Subject: Strawberry picking robot for greenhouse aisles

Hello,

We run picking crews and machines for greenhouse growers, and we build our own field equipment. Pickers are getting scarce, so we want a strawberry harvesting mobile manipulator: a self-driving base with a robot arm that picks the fruit and lays it in a crate on board. We would build ten a year. Our technicians repair machines on site down to single motors and boards; a sealed unit that goes back to its maker costs us a harvest week.

The gutters hang so that fruit is 1.3 to 1.5 m above the floor, up to 600 mm to either side of the aisle's centreline. Berries bruise when squeezed, and a stem takes about 15 N to cut. The crate is the usual 400 x 300 x 220 mm stacking crate with up to 10 kg of fruit. Out of season we will fit other tools, so the arm must carry 5 kg on a mount to ISO 9409-1-50-4-M6.

With crate, the machine may be 700 mm wide, 1,150 mm long and 180 kg. With its arm folded it must turn inside a 1.5 m circle at the row's end. It should drive at 1.5 m/s and cope with floors that are uneven by 10 mm. One charge must last 2.5 hours. Our chargers are 48 V, and nothing on board may exceed 60 V DC.

Expect damp, soil and spray. The arm works among misting lines and needs IP54; the rest must stand drips. Crates and knees knock the lower covers, with 150 N at worst. People share the aisles: the machine must notice a leg 70 mm thick, and one emergency stop must halt driving, arm and tool without the arm dropping.

This is a mid-priced machine. It has to earn its keep against a crew, but we would rather pay for uptime than save on parts that fail.

Regards

The designer's answer:

**Fruit high, crate low**

Two heights set the arm: fruit at 1.5 m and the bottom of a crate some 1.2 m lower. I take links of 450 mm from shoulder to elbow and 455 mm from elbow to wrist, so the wrist reaches 905 mm. The fingertips lie 88 + 142 = 230 mm beyond the wrist.

With the arm set directly on a 300 mm high base, the shoulder would stand at 620 mm. The stem hangs plumb, so I hold the tool level; a wrist at 1.5 m would then reach √(905² − 880²) = 211 mm sideways, and the tips 441 mm. That misses the 600 mm. A riser with its platform at 490 mm lifts the shoulder to 810 mm. The same sum gives 586 mm at the wrist and 816 mm at the tips.

The crate sits low in front of the riser. With the tool pointing down to its floor, the wrist is 397 mm from the shoulder. The elbow bends 135°, which allows 346 mm, so fruit can be laid down instead of dropped.

A gantry would need a mast and a cross slide in a narrow aisle, and could not reach round a gutter. Six axes it is. A bought arm would save work, but it is the sealed unit that the customer refuses. I build the joints from bought motors, reducers, brakes and encoders, so that a fault costs a board, a brake or one joint, not the arm.

**Six joints from three sizes**

For the shoulder I stretch the arm level with 5 kg on the flange. I estimate 3.5 kg each for upper arm, elbow and forearm and 3 kg for the head, at 0.23, 0.50, 0.74 and 0.93 m. That gives 9.81 × (0.8 + 1.75 + 2.6 + 2.8 + 5.0) = 127 N m. The same sum gives about 52 N m at the elbow. At the wrist, with the load's centre 100 mm ahead of the flange, it is about 10 N m.

Each joint has a frameless motor and a hollow 100 to 1 strain wave reducer with its own crossed roller bearing. Planetary gears would bring backlash at the end of a long arm.

- Large, waist and shoulder: 140 N m rated, 204 peak. The motor gives 2.4 × 100 × 0.65 = 156.
- Medium, elbow and forearm roll: 64 rated, 107 peak. The motor gives 81.
- Small, both wrist axes: 11 rated, 28 peak. The motor gives 27.

The shoulder's 2 N m brake holds 200 N m through the gear. Twelve M4 screws on a 57 mm circle, at about 5.8 kN each, pass 12 × 5.8 × 0.15 × 28.5 = 298 N m by friction, so the dowels only set the angle. Those dowels are pressed into the bare piece that bolts on, and slip into the reducer, because a press force through a crossed roller bearing would mark it.

The five links are hollow A356-T6 sand castings with mostly 4.5 mm walls. Milling them from solid would mean splitting each one to reach its inside. Where the upper arm is lowest, about 74 mm wide and 80 high, even 204 N m gives only some 11 MPa, so the wall follows from casting and stiffness. Every mouth has stock for milling. Foot, roll hub, tool flange and motor housings are turned from 6061.

Power and bus run from board to board through the hollow joints. The camera and gripper leads run outside in a corrugated conduit, where they can be changed without opening a joint. The price is range: with those leads on, the waist is kept to −135 to 65° and the flange to −20 to 270°.

**Taking the stem, not the berry**

Suction or soft fingers would touch the fruit. I pinch the stem between sponge pads and part it with a blade on an acetal anvil, so the berry hangs from the tool until it is over the crate. Cutting with 15 N and holding with 6 N, both about 41 mm from the finger's pivot, takes some 860 N mm. At closing, the 8 mm crank sees 8 × cos 49.5° / 31.3 = 0.17 of that, or 143 N mm before friction. Round a stem, before the jaws are shut, it sees more, but never over 8 / 29 = 0.28, or 237 N mm. The micro servo gives 450 at its peak. Body and fingers are sintered nylon, which needs no tooling at ten a year.

**A nose-heavy machine on a poor floor**

A steered axle cannot turn about its own middle. Two driven wheels at mid-length can, with castors at the four corners. On a rigid chassis the drive wheels would hang in every dip, so each shares a bogie with its front castor.

The pivot's place is a compromise. Halfway along the bogie it would give the drive wheel half of the pivot's load, but crate and arm hang out in front and the body tips about that line. I put it 195 mm ahead of the axle and 105 mm behind the castor's swivel. Driving forward, the castor trails by 38 mm, and the drive wheel gets only 67 / 262 = 26%. In return I estimate 220 N m of resistance to tipping with a full crate, against the shoulder's 204 N m peak. That alone would be a thin margin, so two steel bars of 9 kg each lie on the deck over the rear castors, clear of the scan slot and 0.51 m behind the pivots. They raise it to 220 + 18 × 9.81 × 0.51 = 310 N m, 1.5 times the peak.

A stop pin in a 34.5 mm hole limits the bogie to 3°, enough for a wheel to follow a step of about 12 mm. Chassis walls of 4 mm S235 with 3 mm trays between them are laser-cut and folded, with press nuts. The corner covers are sintered nylon, since moulds would never pay back. The cabinet is welded, mostly from 1.5 mm sheet.

Two laser scanners at opposite corners look through the slot between skirts and upper covers. Their plane is at 210.5 mm, 10.5 mm above the tyres.

**Building and mending it**

The chassis goes together round the pivot shaft, then come bogies, battery, electronics drawer, covers, ballast, riser and cabinet. Joint modules are built on the bench, and the arm is joined from the shoulder outward. Battery and drawer come out at the rear, and each upper corner comes off by two screws from above, at the front once the crate and its carrier are off. Under a cap, six screws free the board and brake of the shoulder and elbow joints, once the motor's three wires are unsoldered. The other four joints must first be unbolted from their neighbours, which I accept.

**Where it stands against the brief**

The model below still lacks springs for the rear castors, a turning seal and a bore plug at the tool flange, and a sealed servo and camera for the tool, and must not be released without them.

- Fruit: met on geometry. The tips pass 700 mm even on the side where the waist stops at 65°. The conduit pulls taut if roll and wrist wind it up together, so picking paths need testing.
- 5 kg: not shown yet. With the load's centre on the flange's axis and within 100 mm of the flange, every joint stays within its rating, but at that limit the margins are thin: about 8 N m at the shoulder and 1 N m at the wrist bend, on estimated masses. The links' masses are to be worked out piece by piece before release. Tilt on the waist bearing is to be checked with its supplier. The tool mount has the standard's screws, 31.5 mm pilot and pin. The flange is 79 mm wide over the joint, which would keep out tools that centre on the outside, so its front is turned down to the standard's 63 mm rim.
- Crate: fits its carrier with 3 mm of play at both sides and in front, and the crate with 10 kg of fruit gives some 36 of 235 MPa in the carrier's fold. Reaching its corners is to be tested.
- Stem: met, at most 237 of 450 N mm before friction. Only the stem is gripped; bruising in the crate is to be tested.
- Width: met, 580 of 700 mm, or 592 with the castors swung outward. Length: met, 1,020 of 1,150 mm.
- Turning: met, 1.30 of 1.5 m over the crate's corners, with the upper arm leant back and the elbow fully bent.
- Mass: 176 kg by estimate, only 4 under the limit, to be weighed.
- Speed: met, 2.0 m/s against 1.5, from 1,150°/s on 200 mm wheels. Grip on wet floors is to be tested.
- Uneven floor: missed in part. The drive wheels follow 10 mm. With the scan plane only 4.5 mm above the tyres, a wheel on a bump of more than about 5 mm would rise into it and stop the machine, so the scanners and the slot's upper edge stand 6 mm higher and clear the tyres by 10.5 mm. A 10 mm bump also lifts the body by 1.6 mm there, which leaves 10.5 − 10 + 1.6 = 2.1 mm; whether the beam passes is to be tested. On a twisted floor one rear castor can also go light, so both need springs, stiff enough that the body neither nods with the arm nor sinks toward the tyres. Their travel, and their room below the scanner, are to be worked out.
- Charge: 48 V × 42 Ah × 0.8 / 600 W = 2.7 h with a pack worn to 80% and run flat. With 34 Ah it would last as long when new, but only 2.2 h when worn. The margin is thin and the 600 W an estimate, so this is to be tested. Between pivot shaft and rear hatch the pack's case has only 29 mm of room to grow, so it has dense cells, at some 255 Wh per litre of case.
- Voltage: 54.6 V when full, with the arm's braking energy clipped at 57 V. Braking the wheels on a full pack is to be tested.
- IP54: missed in part. Every seam between links and every cap has a seal, to be tested, and so has the foot, where an O-ring underneath keeps spray from creeping in over the platform. The gripper and its camera's plug have none. Nor has the turning gap at the tool flange, which leads to the last reducer's bearing, or the flange's 13 mm bore, which leads to that joint's board and is only covered by the tool's plate. A turning seal and a plug must be added there. The tool needs a servo and a camera sealed to IP54, which may be larger, so their seats are to be worked out. The fan-cooled cabinet and the base under its deck are only meant to stand drips, also to be tested.
- Knocks: with 150 N pressing down on a skirt's outer edge, its bracket sees 181 MPa of 235. A knock from the side, on the skirts' 2 mm sheet, is still to be worked out, and the nylon corners, nose and hatch are to be tested.
- Legs: the widest blind patch, by nose and hatch, holds a 64 mm circle, so a 70 mm leg shows. To be tested.
- Stop: one button removes wheel torque and the supply of arm and gripper, and the spring brakes close. Met by circuit, to be proved before each delivery.
- Repair on site: missed in part. Boards and wheel motors change singly, but a joint's motor is bonded in, so the whole joint module is swapped. To the buyer: will spare modules on site do, or must the motors be clamped in, for a costlier module?
- Cost: not costed. Reducers and scanners will lead it.

design.py (build123d, millimetres) builds the pieces and their assembly, and ends with product, the parts list, where each made piece names the folder of its shop programs. Its other words: bodies: what moves as one, the first standing still; joins: how the copies of a body hold; joints: a tree, each at 0 in the pose drawn; stops: copies that meet at the end of a range; loops: pins that close a linkage; couples: gears, screws, belts and cables; rolls: how it runs on the floor; cables: drawn only; order: each copy with the way it comes from, and how far; show: about six seconds of the product at work; along: threaded on before the wire is fixed; bends: pressed aside as the other moves; carries: the load of its use; yearly: how many are made in a year; spec: the ratings, loads, sizes and flows of such a product; drives: what moves each axis; tools: tool points with their payload. Part 1 of 5:

FILE: design.py
"""Strawberry harvesting mobile manipulator: a six-axis arm with camera and stem gripper, on a riser with crate and control cabinet, on a differential-drive base."""

import math
from bisect import bisect
from collections import defaultdict
from contextlib import contextmanager
from functools import cache
from itertools import accumulate
from types import SimpleNamespace as Sizes

from build123d import *


CLEAR = {2: 2.4, 2.5: 2.9, 3: 3.4, 4: 4.5, 5: 5.5, 6: 6.6, 8: 9, 12: 13.5}  # ISO 273 clearance holes
PITCH = {2: 0.4, 2.5: 0.45, 3: 0.5, 4: 0.7, 5: 0.8, 6: 1, 8: 1.25, 12: 1.75}
CAP_HEAD = {2: 3.8, 2.5: 4.5, 3: 5.5, 4: 7, 5: 8.5, 6: 10, 8: 13}  # ISO 4762
PRESS_NUT = {4: (5.4, 7.9, 2), 5: (6.4, 8.7, 2), 6: (8.7, 11, 4), 8: (10.5, 12.7, 5.5)}  # hole, body and height; in all sheet that is thinner than its screw
LEAD_IN, SEAL_LEAD_IN = 0.5, 1
SLIP, TIGHT, RACE_GRIP = 0.04, 0.02, 0.01  # play of a bonded or located round seat, grip of a pressed one, and of a k5 seat in a bearing

# ---- Base: outside
BASE_X, BASE_Y, BASE_Z, BASE_R = 290, 400, 300, 60
DECK_X, DECK_Y, DECK_T, DECK_R = 278, 390, 6, 50
UNDER_DECK = BASE_Z - DECK_T
SKIN = 3  # wall of the printed covers
CORNER_FROM = (96, 232)  # the corner pieces begin at this x on the ends and this y on the sides
BUMPER_Z = 274
CORNER_X, CORNER_Y, CORNER_R, CORNER_Z, CORNER_TOP = 284, 395, 56, 214, 5
CORNER_SCREWS, CORNER_BOSS = [(237, 334), (125, 372)], (11, 7)  # the bosses end 2 above the scanners' brackets
LIGHT, LIGHT_Z, LIGHT_X, LIGHT_Y, LIGHT_FRAME = (42, 22), 234, 140, 280, 6
SENSOR_D, SENSOR_Z, SENSOR_X, SENSOR_Y = 9, 260, 170, 247
SIDE_X, SIDE_Y, SIDE_T, SIDE_SCREWS = 276, 231, 1.5, [(258, -170), (258, 170)]
PANE = (220, 70, 1)
SKIRT_X, SKIRT_Y, SKIRT_T, SKIRT_LOW, LEDGE_Z, LEDGE_X = 272, 205, 2, 36, 165, 232
BAND_X, BAND_Y, BAND_R, BAND_Z, BAND_STEP, GUSSET_H = 287, 398, 58, 120, 224, 30
SKIRT_SCREW, BAND_SCREWS = (248, 185), [(248, 215), (110, 369)]
NOSE_X, NOSE_BACK, NOSE_FACET, NOSE_Z = 93, 345, 380, (45, 293)
NOSE_FACE = (44, 78)  # half width of its flat front, below and above
NOSE_SCREWS = [(364, 70), (364, 188)]  # below the band and in the scanners' slot, where a key reaches them
HATCH_X, HATCH_Z, BARREL_D, PANEL_UNIT = 52, 225, 19, (2, 30)  # on-off switch and charging socket
EYE_X, EYE_Z, EYE_TILT = 62, 122, 9  # the two forward depth cameras stand in a V
CAMERA, CAMERA_SCREWS = (90, 25, 25), 45

# ---- Base: chassis and running gear
WALL_X, WALL_Y, WALL_T, FLANGE_X, FLANGE_Y = 90, 372, 4, 158, 300
TUNNEL_X = WALL_X - WALL_T
TRAY_T, TRAY_SCREWS = 3, (-222, -45, 45, 222)
FLOOR = Sizes(z=28, y=(-340, 340), rim=20, screw=12)  # 28 of ground clearance
BATTERY_SHELF = Sizes(z=73, y=(-250, 315), rim=27, screw=17)
TOP_SHELF = Sizes(z=197, y=(-340, 340), rim=25, screw=15)
SHELF_PLAY = 1  # the top shelf is a drawer, screwed to the left wall only
RUNNER_Y, RUNNER_L, RUNNER_X, RUNNER_Z, RUNNER_SCREW, RUNNER_PEG = (-246, -130, 130, 246), 28, (62, 76.5), (160, 193.5), 180, 167  # the drawer slides on the runners, the battery under them
END_Y, END_Z, END_SCREWS = 352, (66, 180), [(333, 85), (333, 130)]
LEAD_HOLE, LEAD_NECK, LEAD_HOLES = 12, 11, [(-10, 84), (10, 84)]  # for the battery's leads
OUTRIGGER_Y, OUTRIGGER_X, OUTRIGGER_SCREWS = (170, 230), 262, [(185, 182), (215, 182)]
CASTOR_X, CASTOR_Y, CASTOR_Z, CASTOR_D, CASTOR_W, TRAIL = 195, 300, 145, 125, 32, 38
PAD_T, PAD_X = 8, 228
CASTOR_BRACKET_SCREWS = [(y, z) for y in (286, 314) for z in (173, 189)]
# The scanners look over the tyres, at z = 210.5, so that a wheel can rise by 10. What the nose and the hatch shade holds a circle of 64, less than the 70 of a leg.
SCANNER_AT, SCANNER_Z, SCANNER_SIDE = (212, 316), (182, 221, 261), 102
SCANNER_SCREWS, SCANNER_BRACKET_SCREWS = [(185, 316), (235, 316)], [(300, 240), (332, 240)]
WINDOW_Y, WINDOW_Z, WINDOW_R, TRIM_T = 145, (230, 274), 16, 2  # through the walls: for cables, and for a hand at plugs and fuses
WINDOW_PLUG_T, WINDOW_WAY_Z = 10, 252
WINDOW_LEADS = {"wheel": (0, 8), "scanner": (-110, 5), "front corner": (-126, 3), "rear corner": (126, 3)}  # y in the left wall, and diameter
DECK_SCREWS = [(x, y) for x in (-120, 120) for y in (-280, 0, 280)]
DECK_WAY, DECK_WAY_D, DECK_LEADS = (0, 60), 44, [((-8, 8), 9), ((8, 8), 6), ((4, -10), 6)]
# The body would tip forward about the pivots. With the crate full it would hold back 220 N m there, little more than the shoulder's peak; the ballast makes that 310.
# Even without ballast, and with 5 kg at full reach, it stays down to 2.2 m/s2 of braking, and the tyres slip before that.
BALLAST, BALLAST_Y, BALLAST_SCREWS = (426, 90, 30), 317, [(-190, 0), (190, 0)]  # two bars of 9 kg on the deck, behind the rear leg and clear of the corners' screws
PIVOT_Y, PIVOT_Z, PIVOT_D, BUSH_D, BUSH_L, BUSH_FLANGE, BOSS_D = 195, 120, 20, 23, 21.5, 1.5, 36
STOP_Y, STOP_Z, STOP_HOLE, BOGIE_SWING = 70, 60, 34.5, 3
BOGIE_X = (163, 173)
BOSS_X = (WALL_X + BUSH_FLANGE + 0.25, BOGIE_X[1] + 6)
PIVOT_END, PIVOT_THREAD, END_THREAD, STOP_END = BOSS_X[1] + BUSH_FLANGE + 0.25, 24, 18, BOGIE_X[1] + 2
WHEEL_D, RIM_D, WHEEL_X, WHEEL_WEB = 200, 170, (192, 228), (199, 209)
AXLE_Z = WHEEL_D / 2
HUB_PILOT, HUB_D, HUB_PCD, HUB_X = 58, 90, 74, (BOGIE_X[0], 181, 189)
WHEEL_BEARING = (25, 47, 12)  # 6005
AXLE_D, AXLE_FLANGE, AXLE_PCD, AXLE_RELIEF = 20, 70, 52, 12  # the bearing housing's screws pass the flange by four reliefs
AXLE_KEY, KEY_H, KEY_DEPTH, KEY_X = 6, 4, 2.5, (111, 151)  # DIN 6885-3
GEARBOX_X = (102, BOGIE_X[0])
WEIGHT_T, WEIGHTS, WEIGHT_SCREWS = 3, 5, [(138, 78), (138, 118)]
BATTERY, BATTERY_SCREWS = (150, 480, 110), [(-50, 61), (50, 61)]
BASE_UNITS = {  # across, along, high; y on the top shelf
    "Navigation computer": ((130, 130, 55), -268), "Safety controller": ((120, 70, 60), -155), "Motor controller": ((130, 110, 35), -52),
    "Base router": ((100, 70, 28), 298), "Base converter": ((120, 70, 35), 215)}
POWER_BOARD, POWER_BOARD_Y, POWER_BOARD_HOLES = (140, 90), 118, [(x, y) for x in (-64, 64) for y in (-39, 39)] + [(6, 14), (6, -16)]
TERMINAL_H, CORNER_OUTLETS = 7, (-21, -3)
EAR, EAR_T = 7, 2.5  # a cased unit's screws stand this far beside it

# ---- Riser, crate and cabinet
RISER_X, RISER_Y, PLATFORM_Z, PLATFORM_T, LEG_T = 195, (-295, 370), 490, 12, 5
REAR_LEG_Y, REAR_FOOT_Y, FRONT_FOOT_Y, LEG_TOP = 270, 197, (-200, -95), 48
RISER_BOLTS_X, FRONT_BOLTS_Y, REAR_BOLTS_Y = 140, (-226, -125), (226,)
PLATFORM_SCREWS = [(x, y) for x in (-150, 150) for y in (RISER_Y[0] + 30, REAR_LEG_Y + 25)]
CRATE, CRATE_Y, CRATE_FOOT, CRATE_WALL = (400, 300, 220), -468, (364, 264, 13), 2.5
CARRIER_T, CARRIER_SCREWS = 3, [(x, z) for x in (-130, 130) for z in (335, 385)]
STOP_BOX, STOP_BOX_AT, STOP_BOX_TURN, STOP_BOX_SCREWS = (92, 112, 72), (136, -46), 28, [(0, -30), (0, 30)]
CABINET_X, CABINET_Y, CABINET_Z, CABINET_R, CABINET_T = 205, (200, 365), (498, 900), 40, 1.5
CABINET_SCREWS = [(x, y) for x in (-110, 110) for y in (240, 335)]
RECESS_Y, RECESS_Z, RECESS_DEPTH = (220, 348), (565, 840), 20
PANEL_X = CABINET_X - RECESS_DEPTH
MAIN_PLUG_AT, ROUND_PLUGS, ROUND_PLUG_SCREWS = (305, 728), [(318, 624), (318, 586), (245, 678)], 17
SERVICE_AT, SERVICE_SCREWS, SERVICE_SHELL = (282, 590), 25, (9, 18)  # a 9-pole D-sub
FILTER, FILTER_Y = (168, 74, 10), 290  # over the air inlets
RAIL_T, DOOR_SCREWS = 3, [(x, z) for x in (-192, 192) for z in (540, 820)]
FAN, FAN_T, FAN_FLANGE, FAN_AT, FAN_SCREWS = 80, 25, 4, (90, 806), 71.5
PLATE_X, PLATE_Y, PLATE_T, PLATE_TOP, PLATE_POSTS = 165, 211.5, 2.5, 872, [(-155, 862), (155, 862)]
CABINET_UNITS = {  # across, high, deep; x and z on the mounting plate
    "Arm controller": ((150, 130, 90), (-68, 798)), "Vision computer": ((110, 110, 60), (92, 806)), "Arm converter": ((150, 100, 45), (-68, 668)),
    "Safety relay": ((45, 100, 110), (55, 680)), "Network switch": ((30, 100, 70), (128, 680)), "Brake chopper": ((110, 45, 40), (-88, 575)),
    "Terminal row": ((120, 48, 48), (72, 575))}

ARM_AT = (0, -180, PLATFORM_Z)
FOOT_H, SHOULDER_L, UPPER_ARM_L, ELBOW_L, FOREARM_L, WRIST_OFFSET, FLANGE_L = 112, 208, 450, 200, 255, 50, 88
NECK_L = 90  # from the head's axis to the seam of the wrist
POSE = (-51, 31, 82.5, 98, -117, 24)
SEAM = 0.5  # between two links
LINK_WALL, RING_T, RIM_T, RIM_W, CAP_H, STOCK, CORE_FILLET = 4.5, 8, 7, 13, 11, 3, 3
CAP_BOSS, CAP_THREAD = (9, 12), 9  # the caps' threads end blind, so that none passes the seal
FOOT_D, FOOT_RIM, FOOT_CONE, FOOT_BORE, FOOT_PAD = 168, 16, 86, 108, 14
FOOT_PCD, SCALLOP_D, SCALLOP_PCD, FOOT_PINS = 146, 52, 176, [(-70, 0), (70, 0)]
FOOT_PIN_DEPTH, FOOT_SLOT = 12, (9, 6 + SLIP)  # the first pin places the foot; the second stands in a slot, and only clocks it
FOOT_SEAL, FOOT_GROOVE = (115, 2), (2.7, 1.65)  # the O-ring's bore and cord, and the width and depth of its groove
SHOULDER_R, ELBOW_R, FOREARM_R, WRIST_R = 61, 55, 51, 41
BARREL_L = Sizes(shoulder=69, upper_arm=63, upper_arm_top=54, elbow=73, forearm=62)
HEAD_X = (-42, 63)
LIGHT_RING_W, TOOL_FLANGE_D = 4, 79
BUTTON_AT, BUTTON_D, BUTTON_Z, BUTTON_STEM = (4, -32), 25, 44, 14
HUB_T, HUB_SCREWS = 14, 8
MARK_D, MARK_DEPTH, MARK_FROM_SEAM = 2.5, 0.5, 4  # a dot on each side of a seam; the two meet at the joint's zero
ISO_PCD, ISO_PILOT, ISO_PIN = 50, 31.5, 6  # ISO 9409-1-50-4-M6
ISO_RIM = (63, 7)  # its outer rim, and how far that stands out
SKIN_STEP, FINE_STEP = 14, 7  # between the sections of a skin; the fine one keeps the elbow's sleeve round, and its wall even
# Rows of the links' skins: x, y from, y to, half thickness, fullness of the -y and the +y side
SHOULDER_ROWS = [(-211, -61, 61, 61, 2, 2), (-180, -61, 61, 61, 2, 2), (-145, -61.5, 61, 61, 2, 2), (-128, -62, 58, 61, 2.1, 2.2), (-100, -63, 25, 60, 2.4, 3.4),
                 (-72, -63.5, -3, 58, 3, 4.2), (-50, -64, -4, 58, 3.8, 4.4), (0, -64, -4, 58, 4.4, 4.4)]
UPPER_ARM_ROWS = [(0, 4, 61, 58, 4.4, 4.4), (50, 4, 60.5, 57, 4.4, 3.8), (72, 3, 59, 55, 4.2, 3.2), (100, -26, 54, 53, 3.4, 2.5), (135, -52, 50, 50, 2.2, 2.1), (210, -59, 44, 46, 2.1, 2.1),
                  (285, -62, 42, 44, 2.1, 2.1), (322, -54, 44, 41, 2.1, 2.2), (353, -26, 48, 40, 2.3, 2.6), (382, 3, 51, 45, 3, 3.4), (410, 4, 52, 51, 4.2, 4.2), (450, 4, 52, 52, 4.4, 4.4)]
ELBOW_ROWS = [(0, -71, -4, 52, 4.4, 4.4), (40, -70.5, -4, 50, 4, 4), (90, -65, -3, 45, 3, 2.8), (116, -58, 21, 45, 2.3, 2.2), (141, -53, 47, 49.5, 2, 2), (152, -51, 51, 51, 2, 2), (203, -51, 51, 51, 2, 2)]
FOREARM_ROWS = [(-258, -51, 51, 51, 2, 2), (-215, -51, 51, 51, 2, 2), (-170, -60, 43, 48, 2, 2), (-120, -80, 14, 44, 2.1, 2.2), (-80, -94, -22, 41, 2.5, 3), (-50, -99, -43, 39, 3.4, 4), (-30, -100, -44, 39, 4, 4.2), (0, -100, -44, 39, 4.2, 4.2)]
HEAD_ROWS = [(-45, -41, 35, 38, 2, 2), (-25, -43, 42, 42, 2, 2), (5, -43, 44, 44, 2, 2), (35, -42, 43, 43, 2, 2), (66, -40.5, 40.5, 40.5, 2, 2)]
NECK_ROWS = [(-93, -41, 41, 41, 2, 2), (-70, -41, 41, 41, 2, 2), (-52, -42, 41, 41, 2, 2), (-38, -48, 41, 41, 2, 2), (-22, -50, 39, 39, 2, 2), (-8, -44, 34, 36, 2, 2)]
HEAD_REAR_Y, HEAD_CAP_X, KEYPAD_TILT, KEYPAD_D = -3, -70, 35, 40
CONDUIT_D, CONDUIT_ROOT, CONDUIT_BORE, CONDUIT_PITCH = 34.5, 31, 29, 12
CORRUGATION = ((0.125, CONDUIT_ROOT), (0.225, CONDUIT_D), (0.775, CONDUIT_D), (0.875, CONDUIT_ROOT))  # one pitch, from the middle of a groove
CLIP_X, CLIP_Y, CLIP_SEAT, CLIP_H, PAD_D, PAD_HOLE = (170, 254), -43, 49, 28, 16, 11
CLIP_MOUTH, CLIP_RIB = 30, 2  # the rib lies in a groove of the conduit, and holds it lengthwise
CONDUIT_X = (110, 290)
GUIDE_X, GUIDE_SEAT, GUIDE_AT, GUIDE_TILT = (-104, -80), 67, (-116, -72, -72), 25  # its screws, its seat on the shoulder, and its eye, which leans toward the lowered arm
HEAD_CLIP_AT, HEAD_CLIP_SEAT = (0, -24), 46


def joint_sizes(**j):
    """One joint size. Along z, 0 is the face of the link that holds the motor, and the output looks up."""
    j = Sizes(**j)
    j.face = j.seat + j.out_z  # output face
    j.floor = j.face - 2  # the next link's pilot recess is 2 deep
    j.input = j.seat - j.depth - 6
    j.stack = (j.input - j.setback - j.stack_l, j.input - j.setback)
    j.wall = j.stack[0] - j.coil - 1.5
    j.back = j.wall - max(j.bearing[2], 6)
    j.brake = j.back - BRAKE_L
    j.tube_end = j.brake + READING_GAP  # the tracks of both encoder rings lie here, one round the other
    j.shaft_end = j.tube_end + MAGNET_T + 0.5
    j.hub_end = j.shaft_end + RING_SEAT
    j.reader = j.brake - READER_T
    j.cooled = j.pcb is DRIVE_BOARD
    j.board = j.reader - (HEAT_PLATE_T + HEAT_PAD_T if j.cooled else SPACERS[1])
    j.rear = j.reader - HEAT_PLATE_T if j.cooled else j.back  # a cooled board's plate lies in the housing's hood
    j.sleeve, j.skirt, j.tail, j.ring_d, j.hood = j.body + 4, j.od + 1, j.bearing[0], j.tube[0] + 17, (j.brake_d + 1, j.brake_d + 7)
    return j


# ---- Arm: joint modules
BRAKE_L, SPACERS, READER_D, READER_T, MAGNET_T, READING_GAP, RING_SEAT, TUBE_STEP = 12, (3, 5), 56, 1.2, 1.8, 0.8, 1.5, 0.6
GROOVE, FLAT, DOWELS = (2.2, 2), 0.6, {3: 8, 4: 10}  # the glide seal's groove; the dowels' diameters and lengths
DOWEL_ROOM = 1  # under a dowel's end in a blind hole, so that the faces seat first
BOARD_T, BOARD_BORE, BOARD_PCD, BOARD_POSTS = 1.6, 13, 47, 90
PHASE_RAYS, SUPPLY_PITCH, SUPPLY_Y, SUPPLY_HOLE = (-7, 27, 61), 6, {"tube": -10, "link": -25}, 2.15  # supply and bus pass between the cable tube and the link
BOARD_PLUGS = {"tube bus": (-10.4, -19.2), "link bus": (10.4, -19.2), "encoders": (-10.5, 18.4), "keypad": (-18.2, 12.4), "brake": (-2, 16)}
# Notches, each by its ray, depth and width; the leads of brake and encoder take the first
DRIVE_BOARD = Sizes(name="Drive board", d=74, notches=[(60, 9, 10), (-90, 7.5, 12)], phase_pcd=51, phase_hole=2.15, phase_wire=2.1)
WRIST_BOARD = Sizes(name="Wrist board", d=56, notches=[(108, 3.5, 6)], phase_pcd=50.4, phase_hole=1.15, phase_wire=1.4)
# The bridge loses up to 6 W. By pad, plate and hood they reach the link, and the transistors stay some 20 K above it.
HEAT_PAD_D, HEAT_PAD_T, HEAT_PLATE_T, HEAT_PLATE_PLAY, HOOD_SLOT = 66, 0.5, 3, 0.4, (12, 10)
POWER_WIRE, BUS_CABLE = 2.1, 2.4  # PTFE wire of 1.5 mm2; six wires of AWG 28 in a sleeve
BUSH_RIM, BUSH_LIP, BUSH_PCD, JOINT_PLUG, JOINT_PLUG_PITCH = 15.5, 1, 5.6, (24, 13, 6.5), 3.6
LARGE = joint_sizes(name="large", frame=25, od=115, flange=9, pcd=102, screws=12, m=4, body=90, depth=27.5, out_z=21, bore=29, shaft=35, out_d=76, out_pcd=57, out_screws=12, out_m=4,
                    in_d=42, in_pcd=35.5, in_m=3, seat=23, web=8, stator=85, stack_l=23, setback=1.5, coil=5.5, gap_d=63, rotor=51, rim=2.2, bearing=(25, 37, 7), tube=(18, 15),
                    brake_d=80, brake_pcd=72, disc=60, lead_d=5.5, pcb=DRIVE_BOARD)
MEDIUM = joint_sizes(name="medium", frame=20, od=95, flange=8, pcd=84, screws=12, m=3, body=74, depth=25.5, out_z=19, bore=21, shaft=26, out_d=62, out_pcd=46, out_screws=8, out_m=4,
                     in_d=34, in_pcd=27.5, in_m=3, seat=16, web=7, stator=70, stack_l=18, setback=3, coil=5, gap_d=51, rotor=40, rim=2, bearing=(20, 32, 7), tube=(14, 12),
                     brake_d=66, brake_pcd=58, disc=50, lead_d=5.5, pcb=DRIVE_BOARD)
SMALL = joint_sizes(name="small", frame=14, od=74, flange=7, pcd=64, screws=8, m=3, body=54, depth=26, out_z=19, bore=14, shaft=18, out_d=45, out_pcd=34, out_screws=8, out_m=3,
                    in_d=27, in_pcd=20.5, in_m=2.5, seat=28, web=4, stator=50, stack_l=14, setback=3, coil=4, gap_d=35, rotor=28, rim=1.6, bearing=(15, 24, 5), tube=(11, 9),
                    brake_d=54, brake_pcd=47, disc=35, lead_d=4, pcb=WRIST_BOARD)
ROLL_FACE = FLANGE_L - 12 - SMALL.face  # where the last module seats inside the head
FLANGE_SKIRT = HEAD_X[1] + LIGHT_RING_W + SEAM - ROLL_FACE

# ---- Tool: x up, z along the fingers, 0 on the tool flange
TOOL_T, TOOL_W, TOOL_TOP, BRACKET_FOOT = 6, 56, 85, 30
GRIP_X, GRIP_W, GRIP_Z, GRIP_LID = (55, TOOL_TOP), 46, (36, 98), 2.5
GRIP_SCREWS, LID_SCREWS, GRIP_LEAD = [(68, -14), (68, 14)], [(-17, 43), (17, 43)], (61, 68)
HOLDER_SCREWS, HOLDER_Z, CAMERA_X = [(-18, 16), (18, 16)], (-10, 48), 102
CAMERA_PLUG, CAMERA_PLUG_AT, USB_C = (12, 7, 30), (CAMERA_X - 4, -38), (8.3, 2.5, 6.2)  # a USB-C plug's body, and its shell
JAW_X, FINGER_TIP = (66, 77), 142
# The gripper's works: a crank on the servo swings one finger by a slot in its tail. Sponge pads take the stem,
# then a blade parts it on an acetal anvil. 15 N cut and 6 N hold; the servo can press with 65, and has 1.7 of stroke left for play and flexing.
SERVO, SERVO_AT, SERVO_NOSE, SERVO_EARS, SERVO_EAR_X = (17, 10, 23.5), 55, 6, 28, (68.5, 70)
CRANK_R, CRANK_X, CRANK_PIN, CRANK_SWING, CRANK_AT = 8, (74, 77), 5, 60, 40  # it can swing each way from straight ahead; at CRANK_AT the blade lies on the anvil
FINGER_PIVOT, FINGER_HUB, FINGER_SLEEVE, FINGER_TAIL, PLAY = 92, 17, (6, 10), (15, 41), 0.3
GRIP_SHUT, GRIP_OPEN = 0, CRANK_AT + CRANK_SWING
JAW_PAD, PAD_SEAT, JAW_Y, BLADE, BLADE_X, BLADE_LEAD = (5.5, 4, 18), 3.5, 11, (0.6, 11, 20), 74.2, 0.6
BLADE_SCREWS, ANVIL_X = [(-7, 126), (-7, 136)], (73, 76)
ANVIL_SCREWS = [(-y, z) for y, z in BLADE_SCREWS]

CUT = Mode.SUBTRACT
ORIGIN = ((0, 0),)
ALONG_Y = Plane.XZ  # its z is -y


# ---- Sketches and features that many pieces share
def block(x, y, z, mode=Mode.ADD, on=Plane.XY):
    with Locations(on), Locations((sum(x) / 2, sum(y) / 2, sum(z) / 2)):
        Box(abs(x[1] - x[0]), abs(y[1] - y[0]), abs(z[1] - z[0]), mode=mode)


def rod(d, z, at=ORIGIN, on=Plane.XY, mode=Mode.ADD):
    with Locations(on), Locations(*[(u, v, sum(z) / 2) for u, v in at]):
        Cylinder(d / 2, abs(z[1] - z[0]), mode=mode)


def holes(d, z, at=ORIGIN, on=Plane.XY):
    rod(d, z, at, on, CUT)


def blind_holes(d, z, at=ORIGIN, on=Plane.XY):
    """From z[0] to z[1], and on into the drill's point."""
    for u, v in at:
        turned([(0, z[0]), (d, z[0]), (d, z[1]), (0, z[1] + math.copysign(0.3 * d, z[1] - z[0]))], on.shift_origin(on.from_local_coords((u, v, 0))), CUT)


def countersinks(m, z, at, on=Plane.XY):
    """Seats for ISO 10642 heads whose tops lie at z."""
    with Locations(on), Locations(*[(u, v, z - 0.62 * m) for u, v in at]):
        Cone(m / 2, 1.12 * m + 1, 0.62 * m + 1, align=(Align.CENTER, Align.CENTER, Align.MIN), mode=CUT)


def both(half):
    return (-half, half)


def circle_of(d, count, first=0.0):
    return [(d / 2 * math.cos(a), d / 2 * math.sin(a)) for a in (math.radians(first + 360 * k / count) for k in range(count))]


def mirrored(points):
    """The points and their twins across the first axis' zero."""
    return [(s * u, v) for u, v in points for s in (-1, 1)]


def turned_over(at):
    return [(u, -v) for u, v in at]


def outline(points, on=Plane.XY):
    """A face through the corners (u, v), or (u, v, radius)."""
    runs = []
    for k, (u, v, *radius) in enumerate(points):
        p = Vector(u, v)
        if not radius or not radius[0]:
            runs.append((p,))
            continue
        a, b = ((Vector(*points[i % len(points)][:2]) - p).normalized() for i in (k - 1, k + 1))
        half = math.radians(a.get_angle(b)) / 2
        reach = radius[0] / math.tan(half)
        runs.append((p + a * reach, p + (a + b).normalized() * (radius[0] / math.sin(half) - radius[0]), p + b * reach))
    edges = []
    for run, after in zip(runs, runs[1:] + runs[:1]):
        edges += [Edge.make_three_point_arc(*run)] if len(run) > 1 else []
        edges += [Edge.make_line(run[-1], after[0])] if (run[-1] - after[0]).length > 1e-6 else []
    return on * Face(Wire(edges))


def rectangle(u, v, radius=0, on=Plane.XY):
    return outline([(u[0], v[0], radius), (u[1], v[0], radius), (u[1], v[1], radius), (u[0], v[1], radius)], on)


def prism(points, z, on=Plane.XY, mode=Mode.ADD):
    extrude(outline(points, on.offset(z[0])), z[1] - z[0], dir=on.z_dir, mode=mode)


def slab(u, v, z, radius, on=Plane.XY, mode=Mode.ADD):
    extrude(rectangle(u, v, radius, on.offset(z[0])), z[1] - z[0], dir=on.z_dir, mode=mode)


def turned(profile, on=Plane.XY, mode=Mode.ADD):
    """Revolves a profile of (diameter, z) or (diameter, z, radius) about the plane's z."""
    revolve(on * outline([(d / 2, *rest) for d, *rest in profile], Plane.XZ), Axis(on.origin, on.z_dir), mode=mode)


def folded(line, t, r, z, on):
    """Sheet of thickness t, to the left of the line, with square bends of inside radius r."""
    ways = [(Vector(*b) - Vector(*a)).normalized() for a, b in zip(line, line[1:])]
    lefts = [Vector(-w.Y, w.X) * t for w in ways]
    near, far = [], []
    for k, p in enumerate(line):
        turn = ways[k - 1].cross(ways[k]).Z if 0 < k < len(ways) else 0
        q = Vector(*p) + (lefts[k - 1] + lefts[k] if turn else lefts[min(k, len(ways) - 1)])
        near.append((*p, turn and r + t * (turn > 0)))
        far.append((q.X, q.Y, turn and r + t * (turn < 0)))
    prism(near + far[::-1], z, on)


def along_y(y):
    return (-y[1], -y[0])


def section(x, y0, y1, half, low, high):
    """A link's outline across x, with draft from the parting z = 0 where its sides are flat."""
    y, wide, turns, edges = (y0 + y1) / 2, (y1 - y0) / 2, [k * math.pi / 400 for k in range(401)], []
    draft = [0.035 * min(n - 2, 1) for n in (high, low)]
    for side in (1, -1):
        fine = []
        for t in turns:
            n, lean = (high, draft[0]) if t < math.pi / 2 else (low, draft[1])
            rise = half * abs(round(math.sin(t), 12)) ** (2 / n)
            fine.append(Vector(x, y + (wide - lean * rise) * math.copysign(abs(round(math.cos(t), 12)) ** (2 / n), math.cos(t)), side * rise))
        run = [0, *accumulate((b - a).length for a, b in zip(fine, fine[1:]))]
        spots = [(bisect(run, s := run[-1] * k / 12) - 1, s) for k in range(1, 12)]
        points = [fine[0], *(fine[i] + (fine[i + 1] - fine[i]) * ((s - run[i]) / (run[i + 1] - run[i])) for i, s in spots), fine[-1]]
        ways = [Vector(0, -lean, way * side).normalized() * (run[-1] / 12) for lean, way in zip(draft, (1, -1))]
        edges.append(Edge.make_spline(points, ways, parameters=list(range(13)), scale=False))
    return Wire(edges)


def even(rows, step):
    """Rows at even steps, on curves that pass through the given ones and never overshoot them."""
    steps = [math.hypot(b[0] - a[0], max(abs(v - u) for u, v in zip(a[1:4], b[1:4]))) for a, b in zip(rows, rows[1:])]
    rates = [[(v - u) / h for u, v in zip(a, b)] for a, b, h in zip(rows, rows[1:], steps)]
    slopes = [rates[0], *([2 * p * q / (p + q) if p * q > 0 else 0 for p, q in zip(a, b)] for a, b in zip(rates, rates[1:])), rates[-1]]
    out, count = [], min(max(round(sum(steps) / step), 10), 36)
    for i in range(count):
        s, k = i * sum(steps) / (count - 1), 0
        while k < len(steps) - 1 and s > steps[k]:
            s, k = s - steps[k], k + 1
        t, h = s / steps[k], steps[k]
        out.append([(1 + 2 * t) * (1 - t) ** 2 * a + t * (1 - t) ** 2 * h * p + t * t * (3 - 2 * t) * b + t * t * (t - 1) * h * q for a, b, p, q in zip(rows[k], rows[k + 1], slopes[k], slopes[k + 1])])
    return out


def skin(rows, wall, on, step=SKIN_STEP):
    """A smooth solid along x through the rows; with a wall, the room inside it."""
    rows = even(rows, step)
    near = [(rows[max(k - 1, 0)], rows[min(k + 1, len(rows) - 1)]) for k in range(len(rows))]
    thick = [[wall * math.hypot(1, (b[i] - a[i]) / (b[0] - a[0])) for i in (1, 2)] for a, b in near]
    return Solid.make_loft([on * section(x, y0 + a, y1 - b, half - wall * min(1.15, max(a, b) / wall if wall else 1), low, high) for (x, y0, y1, half, low, high), (a, b) in zip(rows, thick)])


def corrugated(path):
    """Corrugated conduit along a path."""
    count = path.length / CONDUIT_PITCH
    marks = [(0, CONDUIT_ROOT), *(((k + f) / count, d) for k in range(int(count)) for f, d in CORRUGATION), (1, CONDUIT_ROOT)]
    across, rings = Plane(path @ 0, z_dir=path % 0).x_dir, []
    for s, d in marks:
        way = path % s
        across = (across - way * across.dot(way)).normalized()
        rings.append((Plane(path @ s, across, way), d))
    with BuildPart() as conduit:
        add(Solid.make_loft([Wire.make_circle(d / 2, on) for on, d in rings], ruled=True))
        add(Solid.make_loft([Wire.make_circle(CONDUIT_BORE / 2, on) for on in (rings[0][0].offset(-1), *(on for on, _ in rings[4:-1:4]), rings[-1][0].offset(1))], ruled=True), mode=CUT)
    return conduit.part


# ---- Arm castings. A mouth is one end of a link: its plane lies in the seam, with z into the link.
def mouth(at, way, size, radius, kind, length=0, turn=0, sunk=0, clock=0):
    """kind: "motor" holds a module, "skirt" is bolted to an output, "hub" slips over the roll hub. With a length it is a barrel, open behind under a cap; a sunk one lies in a bore.
    clock: how far its dowel turns the module, so that the leads leave toward the link."""
    inner = {"motor": RING_T, "skirt": size.face + size.web + 2, "hub": size.floor + HUB_T + 3}[kind]
    return Sizes(on=Plane(Plane(at, (0, 0, 1), way).location * Rot(0, 0, turn)), j=size, r=radius, kind=kind, length=length, sunk=sunk, clock=clock, inner=inner, opening=2 * (radius - RIM_W),
                 start=0 if kind == "motor" else SEAM, mark=Plane(Vector(at) + Vector(way) * (MARK_FROM_SEAM - sunk), z_dir=DOWN))


def flange_dowel(j, turn=0):
    """Between two screws of a module's flange."""
    return circle_of(j.pcd, 1, turn + 180 / j.screws)


def output_dowel(j, turn=0):
    return circle_of(j.out_pcd, 1, turn + 180 / j.out_screws)


def link_dowel(m):
    """The flange's dowel, seen from the link."""
    return turned_over(flange_dowel(m.j, -m.clock))


def zero_mark(on, radius):
    blind_holes(MARK_D, (radius + 1, radius - MARK_DEPTH), on=on)


def pad(at, way, d=PAD_D, hole=4, high=36, deep=PAD_HOLE):
    """A boss on a link: its plane is the seat, with z out of the link."""
    return Sizes(on=Plane(at, PLUS_X, way), d=d, hole=hole, high=high, deep=deep)


PLUS_X, MINUS_X, PLUS_Y, MINUS_Y, UP, DOWN = (1, 0, 0), (-1, 0, 0), (0, 1, 0), (0, -1, 0), (0, 0, 1), (0, 0, -1)
SHOULDER = Sizes(skins=[(SHOULDER_ROWS, Plane.XY)], pads=[pad((x, -GUIDE_SEAT, 0), MINUS_Y, high=16) for x in GUIDE_X], mouths=[
    mouth((-SHOULDER_L, 0, 0), PLUS_X, LARGE, SHOULDER_R, "motor"), mouth((0, 0, 0), MINUS_Y, LARGE, SHOULDER_R, "motor", BARREL_L.shoulder)])
UPPER_ARM = Sizes(skins=[(UPPER_ARM_ROWS, Plane.XY)], pads=[pad((x, CLIP_Y, -CLIP_SEAT), DOWN) for x in CLIP_X], mouths=[
    mouth((0, 0, 0), PLUS_Y, LARGE, SHOULDER_R, "skirt", BARREL_L.upper_arm), mouth((UPPER_ARM_L, 0, 0), PLUS_Y, MEDIUM, ELBOW_R, "skirt", BARREL_L.upper_arm_top)])
ELBOW = Sizes(skins=[(ELBOW_ROWS, Plane.XY, FINE_STEP)], pads=[], mouths=[
    mouth((0, 0, 0), MINUS_Y, MEDIUM, ELBOW_R, "motor", BARREL_L.elbow, clock=180), mouth((ELBOW_L, 0, 0), MINUS_X, MEDIUM, FOREARM_R, "hub")])
FOREARM = Sizes(skins=[(FOREARM_ROWS, Plane.XY)], pads=[], mouths=[
    mouth((-FOREARM_L, 0, 0), PLUS_X, MEDIUM, FOREARM_R, "motor"), mouth((0, WRIST_OFFSET - NECK_L, 0), MINUS_Y, SMALL, WRIST_R, "skirt", BARREL_L.forearm)])
HEAD = Sizes(skins=[(HEAD_ROWS, Plane.XY), (NECK_ROWS, Plane((0, 0, 0), PLUS_Y, UP))],
             pads=[pad((*BUTTON_AT, -BUTTON_Z), DOWN, BUTTON_D + 3, 7, 20, BUTTON_STEM), pad((*HEAD_CLIP_AT, HEAD_CLIP_SEAT), UP, high=16)], mouths=[
    mouth((0, -NECK_L, 0), PLUS_Y, SMALL, WRIST_R, "motor", clock=-90), mouth((ROLL_FACE, 0, 0), MINUS_X, SMALL, WRIST_R, "motor", turn=180 / SMALL.screws, sunk=HEAD_X[1] - ROLL_FACE)])
HEAD_REAR = Plane((HEAD_X[0], HEAD_REAR_Y, 0), (0, 0, 1), MINUS_X)
HEAD_REAR_R = 38
CAP_RADII = {"Large": SHOULDER_R, "Medium": ELBOW_R, "Small": WRIST_R, "Head": HEAD_REAR_R}
ROLL_SCREWS = [Plane((ELBOW_L - MEDIUM.floor - HUB_T / 2, 0, 0), PLUS_X, (0, u, v)) for u, v in circle_of(2, HUB_SCREWS, 180 / HUB_SCREWS)]


def cap_screws(radius):
    return circle_of(2 * radius - 16, 3)


def outer_body(link):
    """The link as cast, with stock on its faces, and solid."""
    with BuildPart() as body:
        for rows, *lay in link.skins:
            add(skin(rows, 0, *lay))
        for m in link.mouths:
            if m.length:
                rod(2 * m.r, (-STOCK, m.length + STOCK), on=m.on)
        for p in link.pads:
            turned([(0, -p.high), (p.d + 4, -p.high), (p.d, 0), (0, 0)], p.on)
    return body.part


def inward(link, m):
    """1 if the link runs on toward +y of the mouth's plane, else -1."""
    rows = link.skins[0][0]
    return math.copysign(1, m.on.to_local_coords(Vector(rows[len(rows) // 2][0], 0, 0)).Y)


def rooms(link, prints=STOCK + 1):
    """What the cores leave free: the hollow of the link, and the bores less their stock."""
    with BuildPart() as room:
        for rows, *lay in link.skins:
            add(skin(rows, LINK_WALL, *lay))
        for m in link.mouths:
            sunk = m.sunk
            holes(2 * m.r + 3, (-sunk - 10, m.inner), on=m.on)
            if m.length:
                holes(2 * m.r + 3, (m.length - RIM_T, m.length + 10), on=m.on)
                d, end = 2 * (m.r - LINK_WALL), m.length - RIM_T
                root = min(CORE_FILLET, (end - m.inner) / 2 - 0.1)
                turned([(0, m.inner), (d, m.inner, root), (d, end, root), (0, end)], m.on)
                rod(m.opening - 2 * STOCK, (m.length - RIM_T, m.length + prints), on=m.on)
                holes(CAP_BOSS[0], (m.length - CAP_BOSS[1], m.length), cap_screws(m.r), m.on)
            if m.kind == "skirt":
                rod(m.j.skirt - 2 * STOCK, (-prints, m.j.floor - STOCK), on=m.on)
                block(both(8), [inward(link, m) * r for r in (m.j.out_d / 2 + 2, m.r + 4)], (m.j.floor + 3.5, m.inner + 2.5), on=m.on)  # cable way, which a joint plug passes
            else:
                rod((m.j.sleeve if m.kind == "motor" else m.j.skirt - 4) - 2 * STOCK, (-sunk - prints, m.inner), on=m.on)
            if sunk:
                rod(m.j.skirt - 2 * STOCK, (-sunk - prints, -STOCK), on=m.on)
                rod(WRIST_BOARD.d + 3.5, (RING_T + 6, 6.4 - SMALL.board), on=HEAD.mouths[0].on)  # room for the neck's boards
                holes(4 * HEAD_REAR_R, (-RIM_T, 10), on=HEAD_REAR)
                rod(2 * (HEAD_REAR_R - RIM_W - STOCK), (-RIM_T, prints), on=HEAD_REAR)
                holes(CAP_BOSS[0], (-CAP_BOSS[1], 0), cap_screws(HEAD_REAR_R), HEAD_REAR)
        for p in link.pads:
            if p.hole in PITCH:
                holes(p.d - 3, (-p.high + 1, 5), on=p.on)  # bosses for threads
    return room.part


def bore_profile(d, start, end, lead=LEAD_IN):
    return [(d + 2 * lead, start), (d, start + lead), (d, end)]


def machine_rear(on, radius):
    """The face, opening and threads under a cap; z looks out of the link."""
    holes(2 * radius + 3, (0, STOCK + 1), on=on)
    turned([(0, 0), *((d, -z) for d, z in bore_profile(2 * (radius - RIM_W), 0, RIM_T + 0.5)), (0, -RIM_T - 0.5)], on, CUT)
    holes(3, (-CAP_THREAD, 0), cap_screws(radius), on)


def machine_mouth(m):
    j, sunk = m.j, m.sunk
    holes(2 * m.r + 3, (-sunk - STOCK - 1, m.start - sunk), on=m.on)
    if sunk:
        turned([(0, -sunk), *bore_profile(j.skirt, -sunk, 0), (0, 0)], m.on, CUT)
    if m.kind == "motor":
        turned([(0, 0), *bore_profile(j.sleeve, 0, RING_T + 0.5), (0, RING_T + 0.5)], m.on, CUT)
        holes(j.m, (0, RING_T + 0.5), circle_of(j.pcd, j.screws), m.on)
        holes(j.m + SLIP, (0, RING_T + 0.5), link_dowel(m), m.on)
    elif m.kind == "hub":
        turned([(0, SEAM), *bore_profile(j.skirt, SEAM, j.floor + HUB_T, SEAL_LEAD_IN), (0, j.floor + HUB_T)], m.on, CUT)
    else:
        turned([(0, SEAM), *bore_profile(j.skirt, SEAM, j.floor, SEAL_LEAD_IN), *bore_profile(j.out_d, j.floor, j.face), (0, j.face)], m.on, CUT)
        holes(m.opening, (j.face + j.web, m.length), on=m.on)
        holes(j.tube[0] + 4, (j.face, m.inner), on=m.on)
        holes(CLEAR[j.out_m], (j.face, m.inner), circle_of(j.out_pcd, j.out_screws), m.on)
        holes(j.out_m - TIGHT, (j.face, m.inner), output_dowel(j), m.on)
    zero_mark(m.mark, m.r)
    if m.length:
        machine_rear(m.on.offset(m.length), m.r)


def hollow_link(link):
    add(outer_body(link))
    add(rooms(link), mode=CUT)
    for m in link.mouths:
        machine_mouth(m)
    for p in link.pads:
        holes(p.hole, (-p.deep, 0), on=p.on)


def make_shoulder():
    with BuildPart() as link:
        hollow_link(SHOULDER)
    return link.part


def make_upper_arm():
    with BuildPart() as link:
        hollow_link(UPPER_ARM)
    return link.part


def make_elbow():
    with BuildPart() as link:
        hollow_link(ELBOW)
        for on in ROLL_SCREWS:
            holes(CLEAR[3], (MEDIUM.skirt / 2 - 1, FOREARM_R + 1), on=on)
            countersinks(3, FOREARM_R, ORIGIN, on)
    return link.part


def make_forearm():
    with BuildPart() as link:
        hollow_link(FOREARM)
    return link.part


def make_wrist_head():
    with BuildPart() as link:
        hollow_link(HEAD)
        holes(4 * HEAD_REAR_R, (0, STOCK + 1), on=HEAD_REAR)
        machine_rear(HEAD_REAR, HEAD_REAR_R)
    return link.part


def foot_profiles():
    """Outside from the top down, the bore from the top, the bore from below; z = 0 on the platform."""
    j, top = LARGE, FOOT_H - SEAM
    outside = [(2 * SHOULDER_R - 2 * LEAD_IN, top), (2 * SHOULDER_R, top - LEAD_IN), (2 * SHOULDER_R, FOOT_CONE), (FOOT_D, FOOT_RIM), (FOOT_D, 0)]
    upper = [(d, FOOT_H - z) for d, z in (*bore_profile(j.skirt, SEAM, j.floor, SEAL_LEAD_IN), *bore_profile(j.out_d, j.floor, j.face), (j.tube[0] + 4, j.face), (j.tube[0] + 4, j.face + j.web))]
    return outside, upper, [*bore_profile(FOOT_BORE, 0, FOOT_H - j.face - j.web), upper[-1]]


FOOT_MARK = Plane((0, 0, FOOT_H - MARK_FROM_SEAM), z_dir=MINUS_Y)
FLANGE_MARK, FLANGE_TURN = Plane((0, 0, FLANGE_SKIRT + MARK_FROM_SEAM), z_dir=MINUS_Y), 180 / SMALL.out_screws


def make_foot():
    outside, upper, lower = foot_profiles()
    with BuildPart() as foot:
        turned(outside + lower + upper[-2::-1])
        (d, _), (width, deep) = FOOT_SEAL, FOOT_GROOVE
        turned([(d, -1), (d + 2 * width, -1), (d + 2 * width, deep), (d, deep)], mode=CUT)
        holes(SCALLOP_D, (FOOT_PAD, FOOT_H), circle_of(SCALLOP_PCD, 4, 45))
        holes(CLEAR[8], (0, FOOT_PAD), circle_of(FOOT_PCD, 4, 45))
        blind_holes(6, (0, FOOT_PIN_DEPTH), FOOT_PINS[:1])
        with BuildSketch(), Locations(FOOT_PINS[1]):
            SlotOverall(*FOOT_SLOT)
        extrude(amount=FOOT_PIN_DEPTH, mode=CUT)
        holes(CLEAR[LARGE.out_m], (lower[-1][1], FOOT_H - LARGE.face), circle_of(LARGE.out_pcd, LARGE.out_screws))
        holes(LARGE.out_m - TIGHT, (lower[-1][1], FOOT_H - LARGE.face), turned_over(output_dowel(LARGE)))
        zero_mark(FOOT_MARK, SHOULDER_R)
    return foot.part


def roll_hub_profiles():
    j, d = MEDIUM, MEDIUM.skirt - SLIP
    return [(d - 1, j.floor), (d, j.floor + LEAD_IN), (d, j.floor + HUB_T - LEAD_IN), (d - 1, j.floor + HUB_T)], [*bore_profile(j.out_d, j.floor, j.face), (j.tube[0] + 4, j.face), (j.tube[0] + 4, j.floor + HUB_T)]


def make_roll_hub():
    j, (outside, inside) = MEDIUM, roll_hub_profiles()
    with BuildPart() as hub:
        turned(outside + inside[::-1])
        holes(CLEAR[j.out_m], (j.face, j.floor + HUB_T), circle_of(j.out_pcd, j.out_screws))
        holes(j.out_m - TIGHT, (j.face, j.floor + HUB_T), output_dowel(j))
        for u, v in circle_of(2, HUB_SCREWS, 180 / HUB_SCREWS):
            holes(3, (j.skirt / 2 - 11, j.skirt / 2), on=Plane((0, 0, j.floor + HUB_T / 2), z_dir=(u, v, 0)))
    return hub.part


def tool_flange_profiles():
    j, top, d = SMALL, FLANGE_L - ROLL_FACE, TOOL_FLANGE_D
    rim, root = ISO_RIM[0], top - ISO_RIM[1]
    outside = [(d - 1, FLANGE_SKIRT), (d, FLANGE_SKIRT + LEAD_IN), (d, root - LEAD_IN), (d - 1, root), (rim, root), (rim, top - LEAD_IN), (rim - 1, top)]
    rear = [*bore_profile(j.pcd + 8, FLANGE_SKIRT, j.floor), *bore_profile(j.out_d, j.floor, j.face), (j.tube[0] + 2, j.face), (j.tube[0] + 2, top - 4)]
    return outside, rear, [(ISO_PILOT + 1, top), (ISO_PILOT, top - LEAD_IN), (ISO_PILOT, top - 4), rear[-1]]


def make_tool_flange():
    j, (outside, rear, front) = SMALL, tool_flange_profiles()
    top = outside[-1][1]
    with BuildPart() as flange:
        turned(outside + front + rear[-2::-1])
        holes(CLEAR[j.out_m], (j.face, top), circle_of(j.out_pcd, j.out_screws, FLANGE_TURN))
        holes(6, (j.face + j.web, top), circle_of(j.out_pcd, j.out_screws, FLANGE_TURN))
        holes(6, (top - 11, top), circle_of(ISO_PCD, 4, 45))
        blind_holes(ISO_PIN - TIGHT, (top, top - 8), [(ISO_PCD / 2, 0)])
        blind_holes(j.out_m - TIGHT, (j.face, j.face + DOWELS[j.out_m] / 2 + DOWEL_ROOM), output_dowel(j, FLANGE_TURN))
        zero_mark(FLANGE_MARK, TOOL_FLANGE_D / 2)
    return flange.part


def make_light_ring():
    with BuildPart() as ring:
        rod(2 * HEAD_ROWS[-1][3], (0, LIGHT_RING_W))
        holes(SMALL.skirt, (0, LIGHT_RING_W))
    return ring.part


def cap_features(radius, height):
    """Spigot with its seal groove, and the screw seats."""
    d = 2 * (radius - RIM_W)
    turned([(d - 6, 0), (d - 0.4, 0), (d - 0.4, -1), (d - 2.5, -1), (d - 2.5, -3.2), (d - 0.4, -3.2), (d - 0.4, -4.2), (d - 1.4, -5), (d - 6, -5)])
    holes(CLEAR[3], (0, height), cap_screws(radius))
    holes(6.2, (2, height), cap_screws(radius))


def make_cap(radius):
    inner = 2 * (radius - RIM_W) - 6
    with BuildPart() as cap:
        turned([(2 * radius, 0), (2 * radius - 5, CAP_H - 1.5, 10), (radius, CAP_H, 40), (0, CAP_H), (0, CAP_H - 2.2), (inner, CAP_H - 3.5, 2), (inner, 0)])
        cap_features(radius, CAP_H)
    return cap.part


HEAD_CAP_H = HEAD_X[0] - HEAD_CAP_X
KEYPAD = Plane((0, 10, 17), (1, 0, 0), (0, math.sin(math.radians(KEYPAD_TILT)), math.cos(math.radians(KEYPAD_TILT))))

def make_head_cap():
    r, inner = HEAD_REAR_R, 2 * (HEAD_REAR_R - RIM_W) - 6
    with BuildPart() as cap:
        turned([(0, 0), (2 * r, 0), (2 * r - 14, HEAD_CAP_H, 19), (0, HEAD_CAP_H)])
        block(both(60), both(60), (0, 30), CUT, KEYPAD)
        holes(KEYPAD_D + 0.4, (-1, 0), on=KEYPAD)
        turned([(0, 0), (inner, 0), (inner, 4), (inner - 22, 13), (0, 13)], mode=CUT)
        holes(6, (-12, 0), on=KEYPAD)
        cap_features(r, HEAD_CAP_H)
    return cap.part


def make_keypad():
    with BuildPart() as pad:
        rod(KEYPAD_D, (-1, 0.5))
        rod(8, (0.5, 1.5), [*circle_of(25, 4), (0, 0)])
    return pad.part


def make_enable_button():
    with BuildPart() as button:
        turned([(0, -BUTTON_STEM), (6.6, -BUTTON_STEM), (6.6, 0), (BUTTON_D, 0), (BUTTON_D, 2.5, 1.5), (0, 2.5)])
    return button.part


# ---- Joint modules
LEAD_RAY = 180 - DRIVE_BOARD.notches[0][0]  # of the motor's leads; a board lies face down, so its rays are mirrored


def lead_hole(j):
    return circle_of(j.stator - 2 * j.rim - j.lead_d - 1.5, 1, LEAD_RAY)


def motor_housing_profiles(j):
    """Outside from the motor's end and inside back to it, the seal's groove, and the bore of the hood round the brake."""
    d, groove = j.sleeve - SLIP, j.seat / 2
    outside = [(j.hood[1], j.rear), (j.hood[1], j.back)] * j.cooled + [(d - 1, j.back), (d, j.back + LEAD_IN), (d, 0), (j.od - 1, 0), (j.od, LEAD_IN), (j.od, j.seat)]
    inside = [(j.body + 1, j.seat), (j.body, j.seat - LEAD_IN), (j.body, j.input + 5), (j.stator + 1, j.input + 5), (j.stator + SLIP, j.input + 4.5), (j.stator + SLIP, j.stack[0]), (j.stator - 2 * j.rim + 1.4, j.stack[0]),
              (j.stator - 2 * j.rim + 1.4, j.wall), (j.bearing[1] + 1, j.wall), (j.bearing[1] + SLIP / 2, j.wall - LEAD_IN), (j.bearing[1] + SLIP / 2, j.back)]
    return outside, inside, (groove - GROOVE[0] / 2, groove + GROOVE[0] / 2), bore_profile(j.hood[0], j.rear, j.back) * j.cooled


def make_motor_housing(j):
    outside, inside, groove, hood = motor_housing_profiles(j)
    with BuildPart() as housing:
        turned(outside + inside + hood[::-1])
        turned([(j.od - 2 * GROOVE[1], groove[0]), (j.od + 1, groove[0]), (j.od + 1, groove[1]), (j.od - 2 * GROOVE[1], groove[1])], mode=CUT)
        holes(CLEAR[j.m], (0, j.seat), circle_of(j.pcd, j.screws))
        holes(j.m - TIGHT, (0, j.seat), flange_dowel(j))
        holes(2.5, (j.back, j.wall), circle_of(j.brake_pcd, 3, 30))
        holes(j.lead_d, (j.back, j.wall), lead_hole(j))
        if j.cooled:
            block(both(HOOD_SLOT[0] / 2), (-j.hood[1], 0), (j.rear, j.rear + HOOD_SLOT[1]), CUT)  # for the lead to the next joint
    return housing.part


def make_joint_seal(j):
    """A glide ring on its O-ring, as fitted."""
    with BuildPart() as seal:
        root, half = j.od - 2 * GROOVE[1], GROOVE[0] / 2 - 0.1
        turned([(root, -half, 0.6), (j.skirt + 0.4, -half, 0.4), (j.skirt + 0.4, half, 0.4), (root, half, 0.6)])
    return seal.part


def rotor_shaft_profiles(j):
    seat, front, end, collar = j.rotor - SLIP, j.input + 3.5, j.shaft_end, j.back + j.bearing[2]
    outside = [(j.tail - 0.6, end), (j.tail + RACE_GRIP, end + 0.3), (j.tail + RACE_GRIP, collar), (j.tail + 2.4, collar), (j.tail + 2.4, j.stack[0] - 2), (seat - 1, j.stack[0] - 2), (seat, j.stack[0] - 1.5), (seat, j.stack[1] + 2), (j.rotor + 3, j.stack[1] + 2), (j.rotor + 3, front)]
    return outside, [(j.in_d + 0.6, front), (j.in_d, front - 0.3), (j.in_d, j.input), (j.tube[0] + 1, j.input), (j.tube[0] + 1, end)]


def make_rotor_shaft(j):
    outside, inside = rotor_shaft_profiles(j)
    with BuildPart() as shaft:
        turned(outside + inside)
        holes(CLEAR[j.in_m], (j.input - 4, j.input), circle_of(j.in_pcd, 3))
        holes(CAP_HEAD[j.in_m] + 0.3, (j.back, j.input - 4), circle_of(j.in_pcd, 3))
        block((-j.tail, FLAT - j.tail / 2), both(j.tail), (outside[0][1], j.back - 2), CUT)  # flat that drives the brake's hub
    return shaft.part


def cable_tube_profiles(j):
    d, seat, shoulder = j.shaft + 5 - SLIP, j.tube[0] - TUBE_STEP, j.tube_end + MAGNET_T
    outside = [(seat - 0.6, j.tube_end), (seat, j.tube_end + 0.3), (seat, shoulder), (j.tube[0], shoulder), (j.tube[0], j.face - 2.5), (d, j.face - 2.5), (d, j.face)]
    return outside, [(j.tube[1] + 1, j.face), (j.tube[1], j.face - LEAD_IN), (j.tube[1], j.tube_end)]


def make_cable_tube(j):
    outside, inside = cable_tube_profiles(j)
    with BuildPart() as tube:
        turned(outside + inside)
    return tube.part


def make_reducer_housing(j):
    with BuildPart() as case:
        low, top, d = j.seat - j.depth, j.face - 3, j.body - 0.02
        turned([(j.shaft + 1, low), (d - 1.6, low), (d, low + 0.8), (d, j.seat), (j.od, j.seat), (j.od, j.seat + j.flange), (d, j.seat + j.flange), (d, top),
                (j.out_d + 1, top), (j.out_d + 1, j.seat + 2), (j.shaft + 1, j.seat + 2)])
        holes(CLEAR[j.m], (j.seat, j.seat + j.flange), circle_of(j.pcd, j.screws))
        holes(j.m + SLIP, (j.seat, j.seat + j.flange), flange_dowel(j))
    return case.part


def make_reducer_output(j):
    with BuildPart() as disc:
        d = j.out_d - 0.02
        turned([(j.shaft + 1, j.seat + 2.3), (d, j.seat + 2.3), (d, j.face - LEAD_IN), (d - 1, j.face), (j.shaft + 5, j.face), (j.shaft + 5, j.face - 2.5), (j.shaft + 1, j.face - 2.5)])
        holes(j.out_m, (j.face - 8, j.face), circle_of(j.out_pcd, j.out_screws))
        holes(j.out_m + SLIP, (j.face - DOWELS[j.out_m] / 2 - DOWEL_ROOM, j.face), output_dowel(j))
    return disc.part


def make_reducer_input(j):
    with BuildPart() as shaft:
        turned([(j.bore, j.input), (j.in_d - 0.02, j.input), (j.in_d - 0.02, j.input + 5.6), (j.shaft, j.input + 5.6), (j.shaft, j.face - 3.5), (j.bore, j.face - 3.5)])
        holes(j.in_m, (j.input, j.input + 5), circle_of(j.in_pcd, 6))
    return shaft.part


def make_stator(j):
    with BuildPart() as stack:
        rod(j.stator, j.stack)
        holes(j.gap_d, j.stack)
    return stack.part


def make_windings(j):
    with BuildPart() as coils:
        for z, way in zip(j.stack, (-1, 1)):
            turned([(j.gap_d + 2.6, z), (j.stator - 2 * j.rim, z), (j.stator - 2 * j.rim, z + way * j.coil, 1.5), (j.gap_d + 2.6, z + way * j.coil, 1.5)])
    return coils.part


def make_rotor(j):
    with BuildPart() as rotor:
        rod(j.gap_d - 1.2, (j.stack[0] - 2, j.stack[1] + 2))
        holes(j.rotor, (j.stack[0] - 2, j.stack[1] + 2))
    return rotor.part


def make_bearing_ring(bearing, outer):
    bore, outside, width = bearing
    split = bore + 0.32 * (outside - bore)
    with BuildPart() as ring:
        rod(outside if outer else split, (0, width))
        holes(split + 0.1 if outer else bore, (0, width))
    return ring.part


def make_brake(j):
    """It pulls off its hub with its disc, over both encoder rings."""
    with BuildPart() as brake:
        rod(j.brake_d, (j.brake, j.back))
        holes(j.ring_d + 1.4, (j.brake, j.back))
        holes(j.disc + 1, (j.back - 5.5, j.back - 2))  # between end plate and armature
        holes(CLEAR[2.5], (j.brake, j.back), circle_of(j.brake_pcd, 3, 30))
        holes(5, (j.brake, j.back - 7), circle_of(j.brake_pcd, 3, 30))
        holes(2.5, (j.brake, j.brake + 6), circle_of(BOARD_PCD, 3, BOARD_POSTS))
        block((math.hypot(*lead_hole(j)[0]) - j.lead_d / 2, j.brake_d), both(3), (j.brake, j.back), CUT, Plane.XY.rotated((0, 0, LEAD_RAY)))  # way for the motor's leads
    return brake.part


def make_brake_disc(j):
    """Only the hub is bonded, against the bearing's inner ring. The disc floats on the hub's spline; the two are drawn as one"""
    with BuildPart() as disc:
        rod(j.disc, (j.back - 5.3, j.back - 2.2))
        rod(j.ring_d + 0.4, (j.hub_end, j.back - 1))
        rod(j.tail + 2.4, (j.back - 1, j.back))
        holes(j.tail + SLIP, (j.brake, j.back))
        block((-j.tail / 2 - 1, FLAT - SLIP - j.tail / 2), both(4.5), (j.hub_end, j.back - 2.2))
    return disc.part


def make_motor_ring(j):
    """On the shaft's end, against the brake's hub."""
    with BuildPart() as ring:
        rod(j.ring_d, (j.tube_end, j.hub_end))
        holes(j.tail + SLIP, (j.tube_end, j.hub_end))
        holes(j.tube[0] + 8, (j.tube_end, j.shaft_end))
    return ring.part


def make_output_ring(j):
    """On the cable tube's end, against its shoulder."""
    with BuildPart() as ring:
        rod(j.tube[0] + 7, (j.tube_end, j.tube_end + MAGNET_T))
        holes(j.tube[0] - TUBE_STEP + SLIP, (j.tube_end, j.tube_end + MAGNET_T))
    return ring.part


def notch(ray, start, width, z):
    slab((start, 2 * start + width), both(width / 2), z, width / 2 - 1, Plane.XY.rotated((0, 0, ray)), CUT)


def make_encoder_reader(j):
    with BuildPart() as reader:
        z = (j.reader, j.brake)
        rod(READER_D, z)
        holes(j.tube[1] + 1, z)
        holes(2.7, z, circle_of(BOARD_PCD, 3, BOARD_POSTS))
        notch(LEAD_RAY, 21.5, 9, z)
        for ray, depth, width in j.pcb.notches * (not j.cooled):
            notch(180 - ray, READER_D / 2 - depth, width, z)
    return reader.part


def phase_pads(pcb):
    return [circle_of(pcb.phase_pcd, 1, ray)[0] for ray in PHASE_RAYS]


def make_drive_board(pcb):
    with BuildPart() as board:
        z = (0, BOARD_T)
        rod(pcb.d, z)
        holes(BOARD_BORE, z)
        holes(2.7, z, circle_of(BOARD_PCD, 3, BOARD_POSTS))
        holes(pcb.phase_hole, z, phase_pads(pcb))
        holes(SUPPLY_HOLE, z, mirrored([(SUPPLY_PITCH / 2, y) for y in SUPPLY_Y.values()]))  # for the pigtails
        for ray, depth, width in pcb.notches:
            notch(ray, pcb.d / 2 - depth, width, z)
    return board.part


def under_board(d, t):
    """A disc that leaves the board's bush, leads and solder joints free."""
    z = (0, t)
    rod(d, z)
    holes(BUSH_RIM + 1.5, z)
    slab(both(6), (SUPPLY_Y["tube"] - 3.5, 0), z, 3, mode=CUT)
    holes(CLEAR[2.5], z, circle_of(BOARD_PCD, 3, BOARD_POSTS))
    holes(6.5, z, phase_pads(DRIVE_BOARD)[:2])
    for ray, _, width in DRIVE_BOARD.notches:
        notch(ray, 21.5, width, z)


def make_heat_pad():
    with BuildPart() as pad:
        under_board(HEAT_PAD_D, HEAT_PAD_T)
    return pad.part


def make_heat_plate(j):
    """Its rim is set in heat-conducting paste in the housing's hood."""
    with BuildPart() as plate:
        under_board(j.hood[0] - HEAT_PLATE_PLAY, HEAT_PLATE_T)
    return plate.part
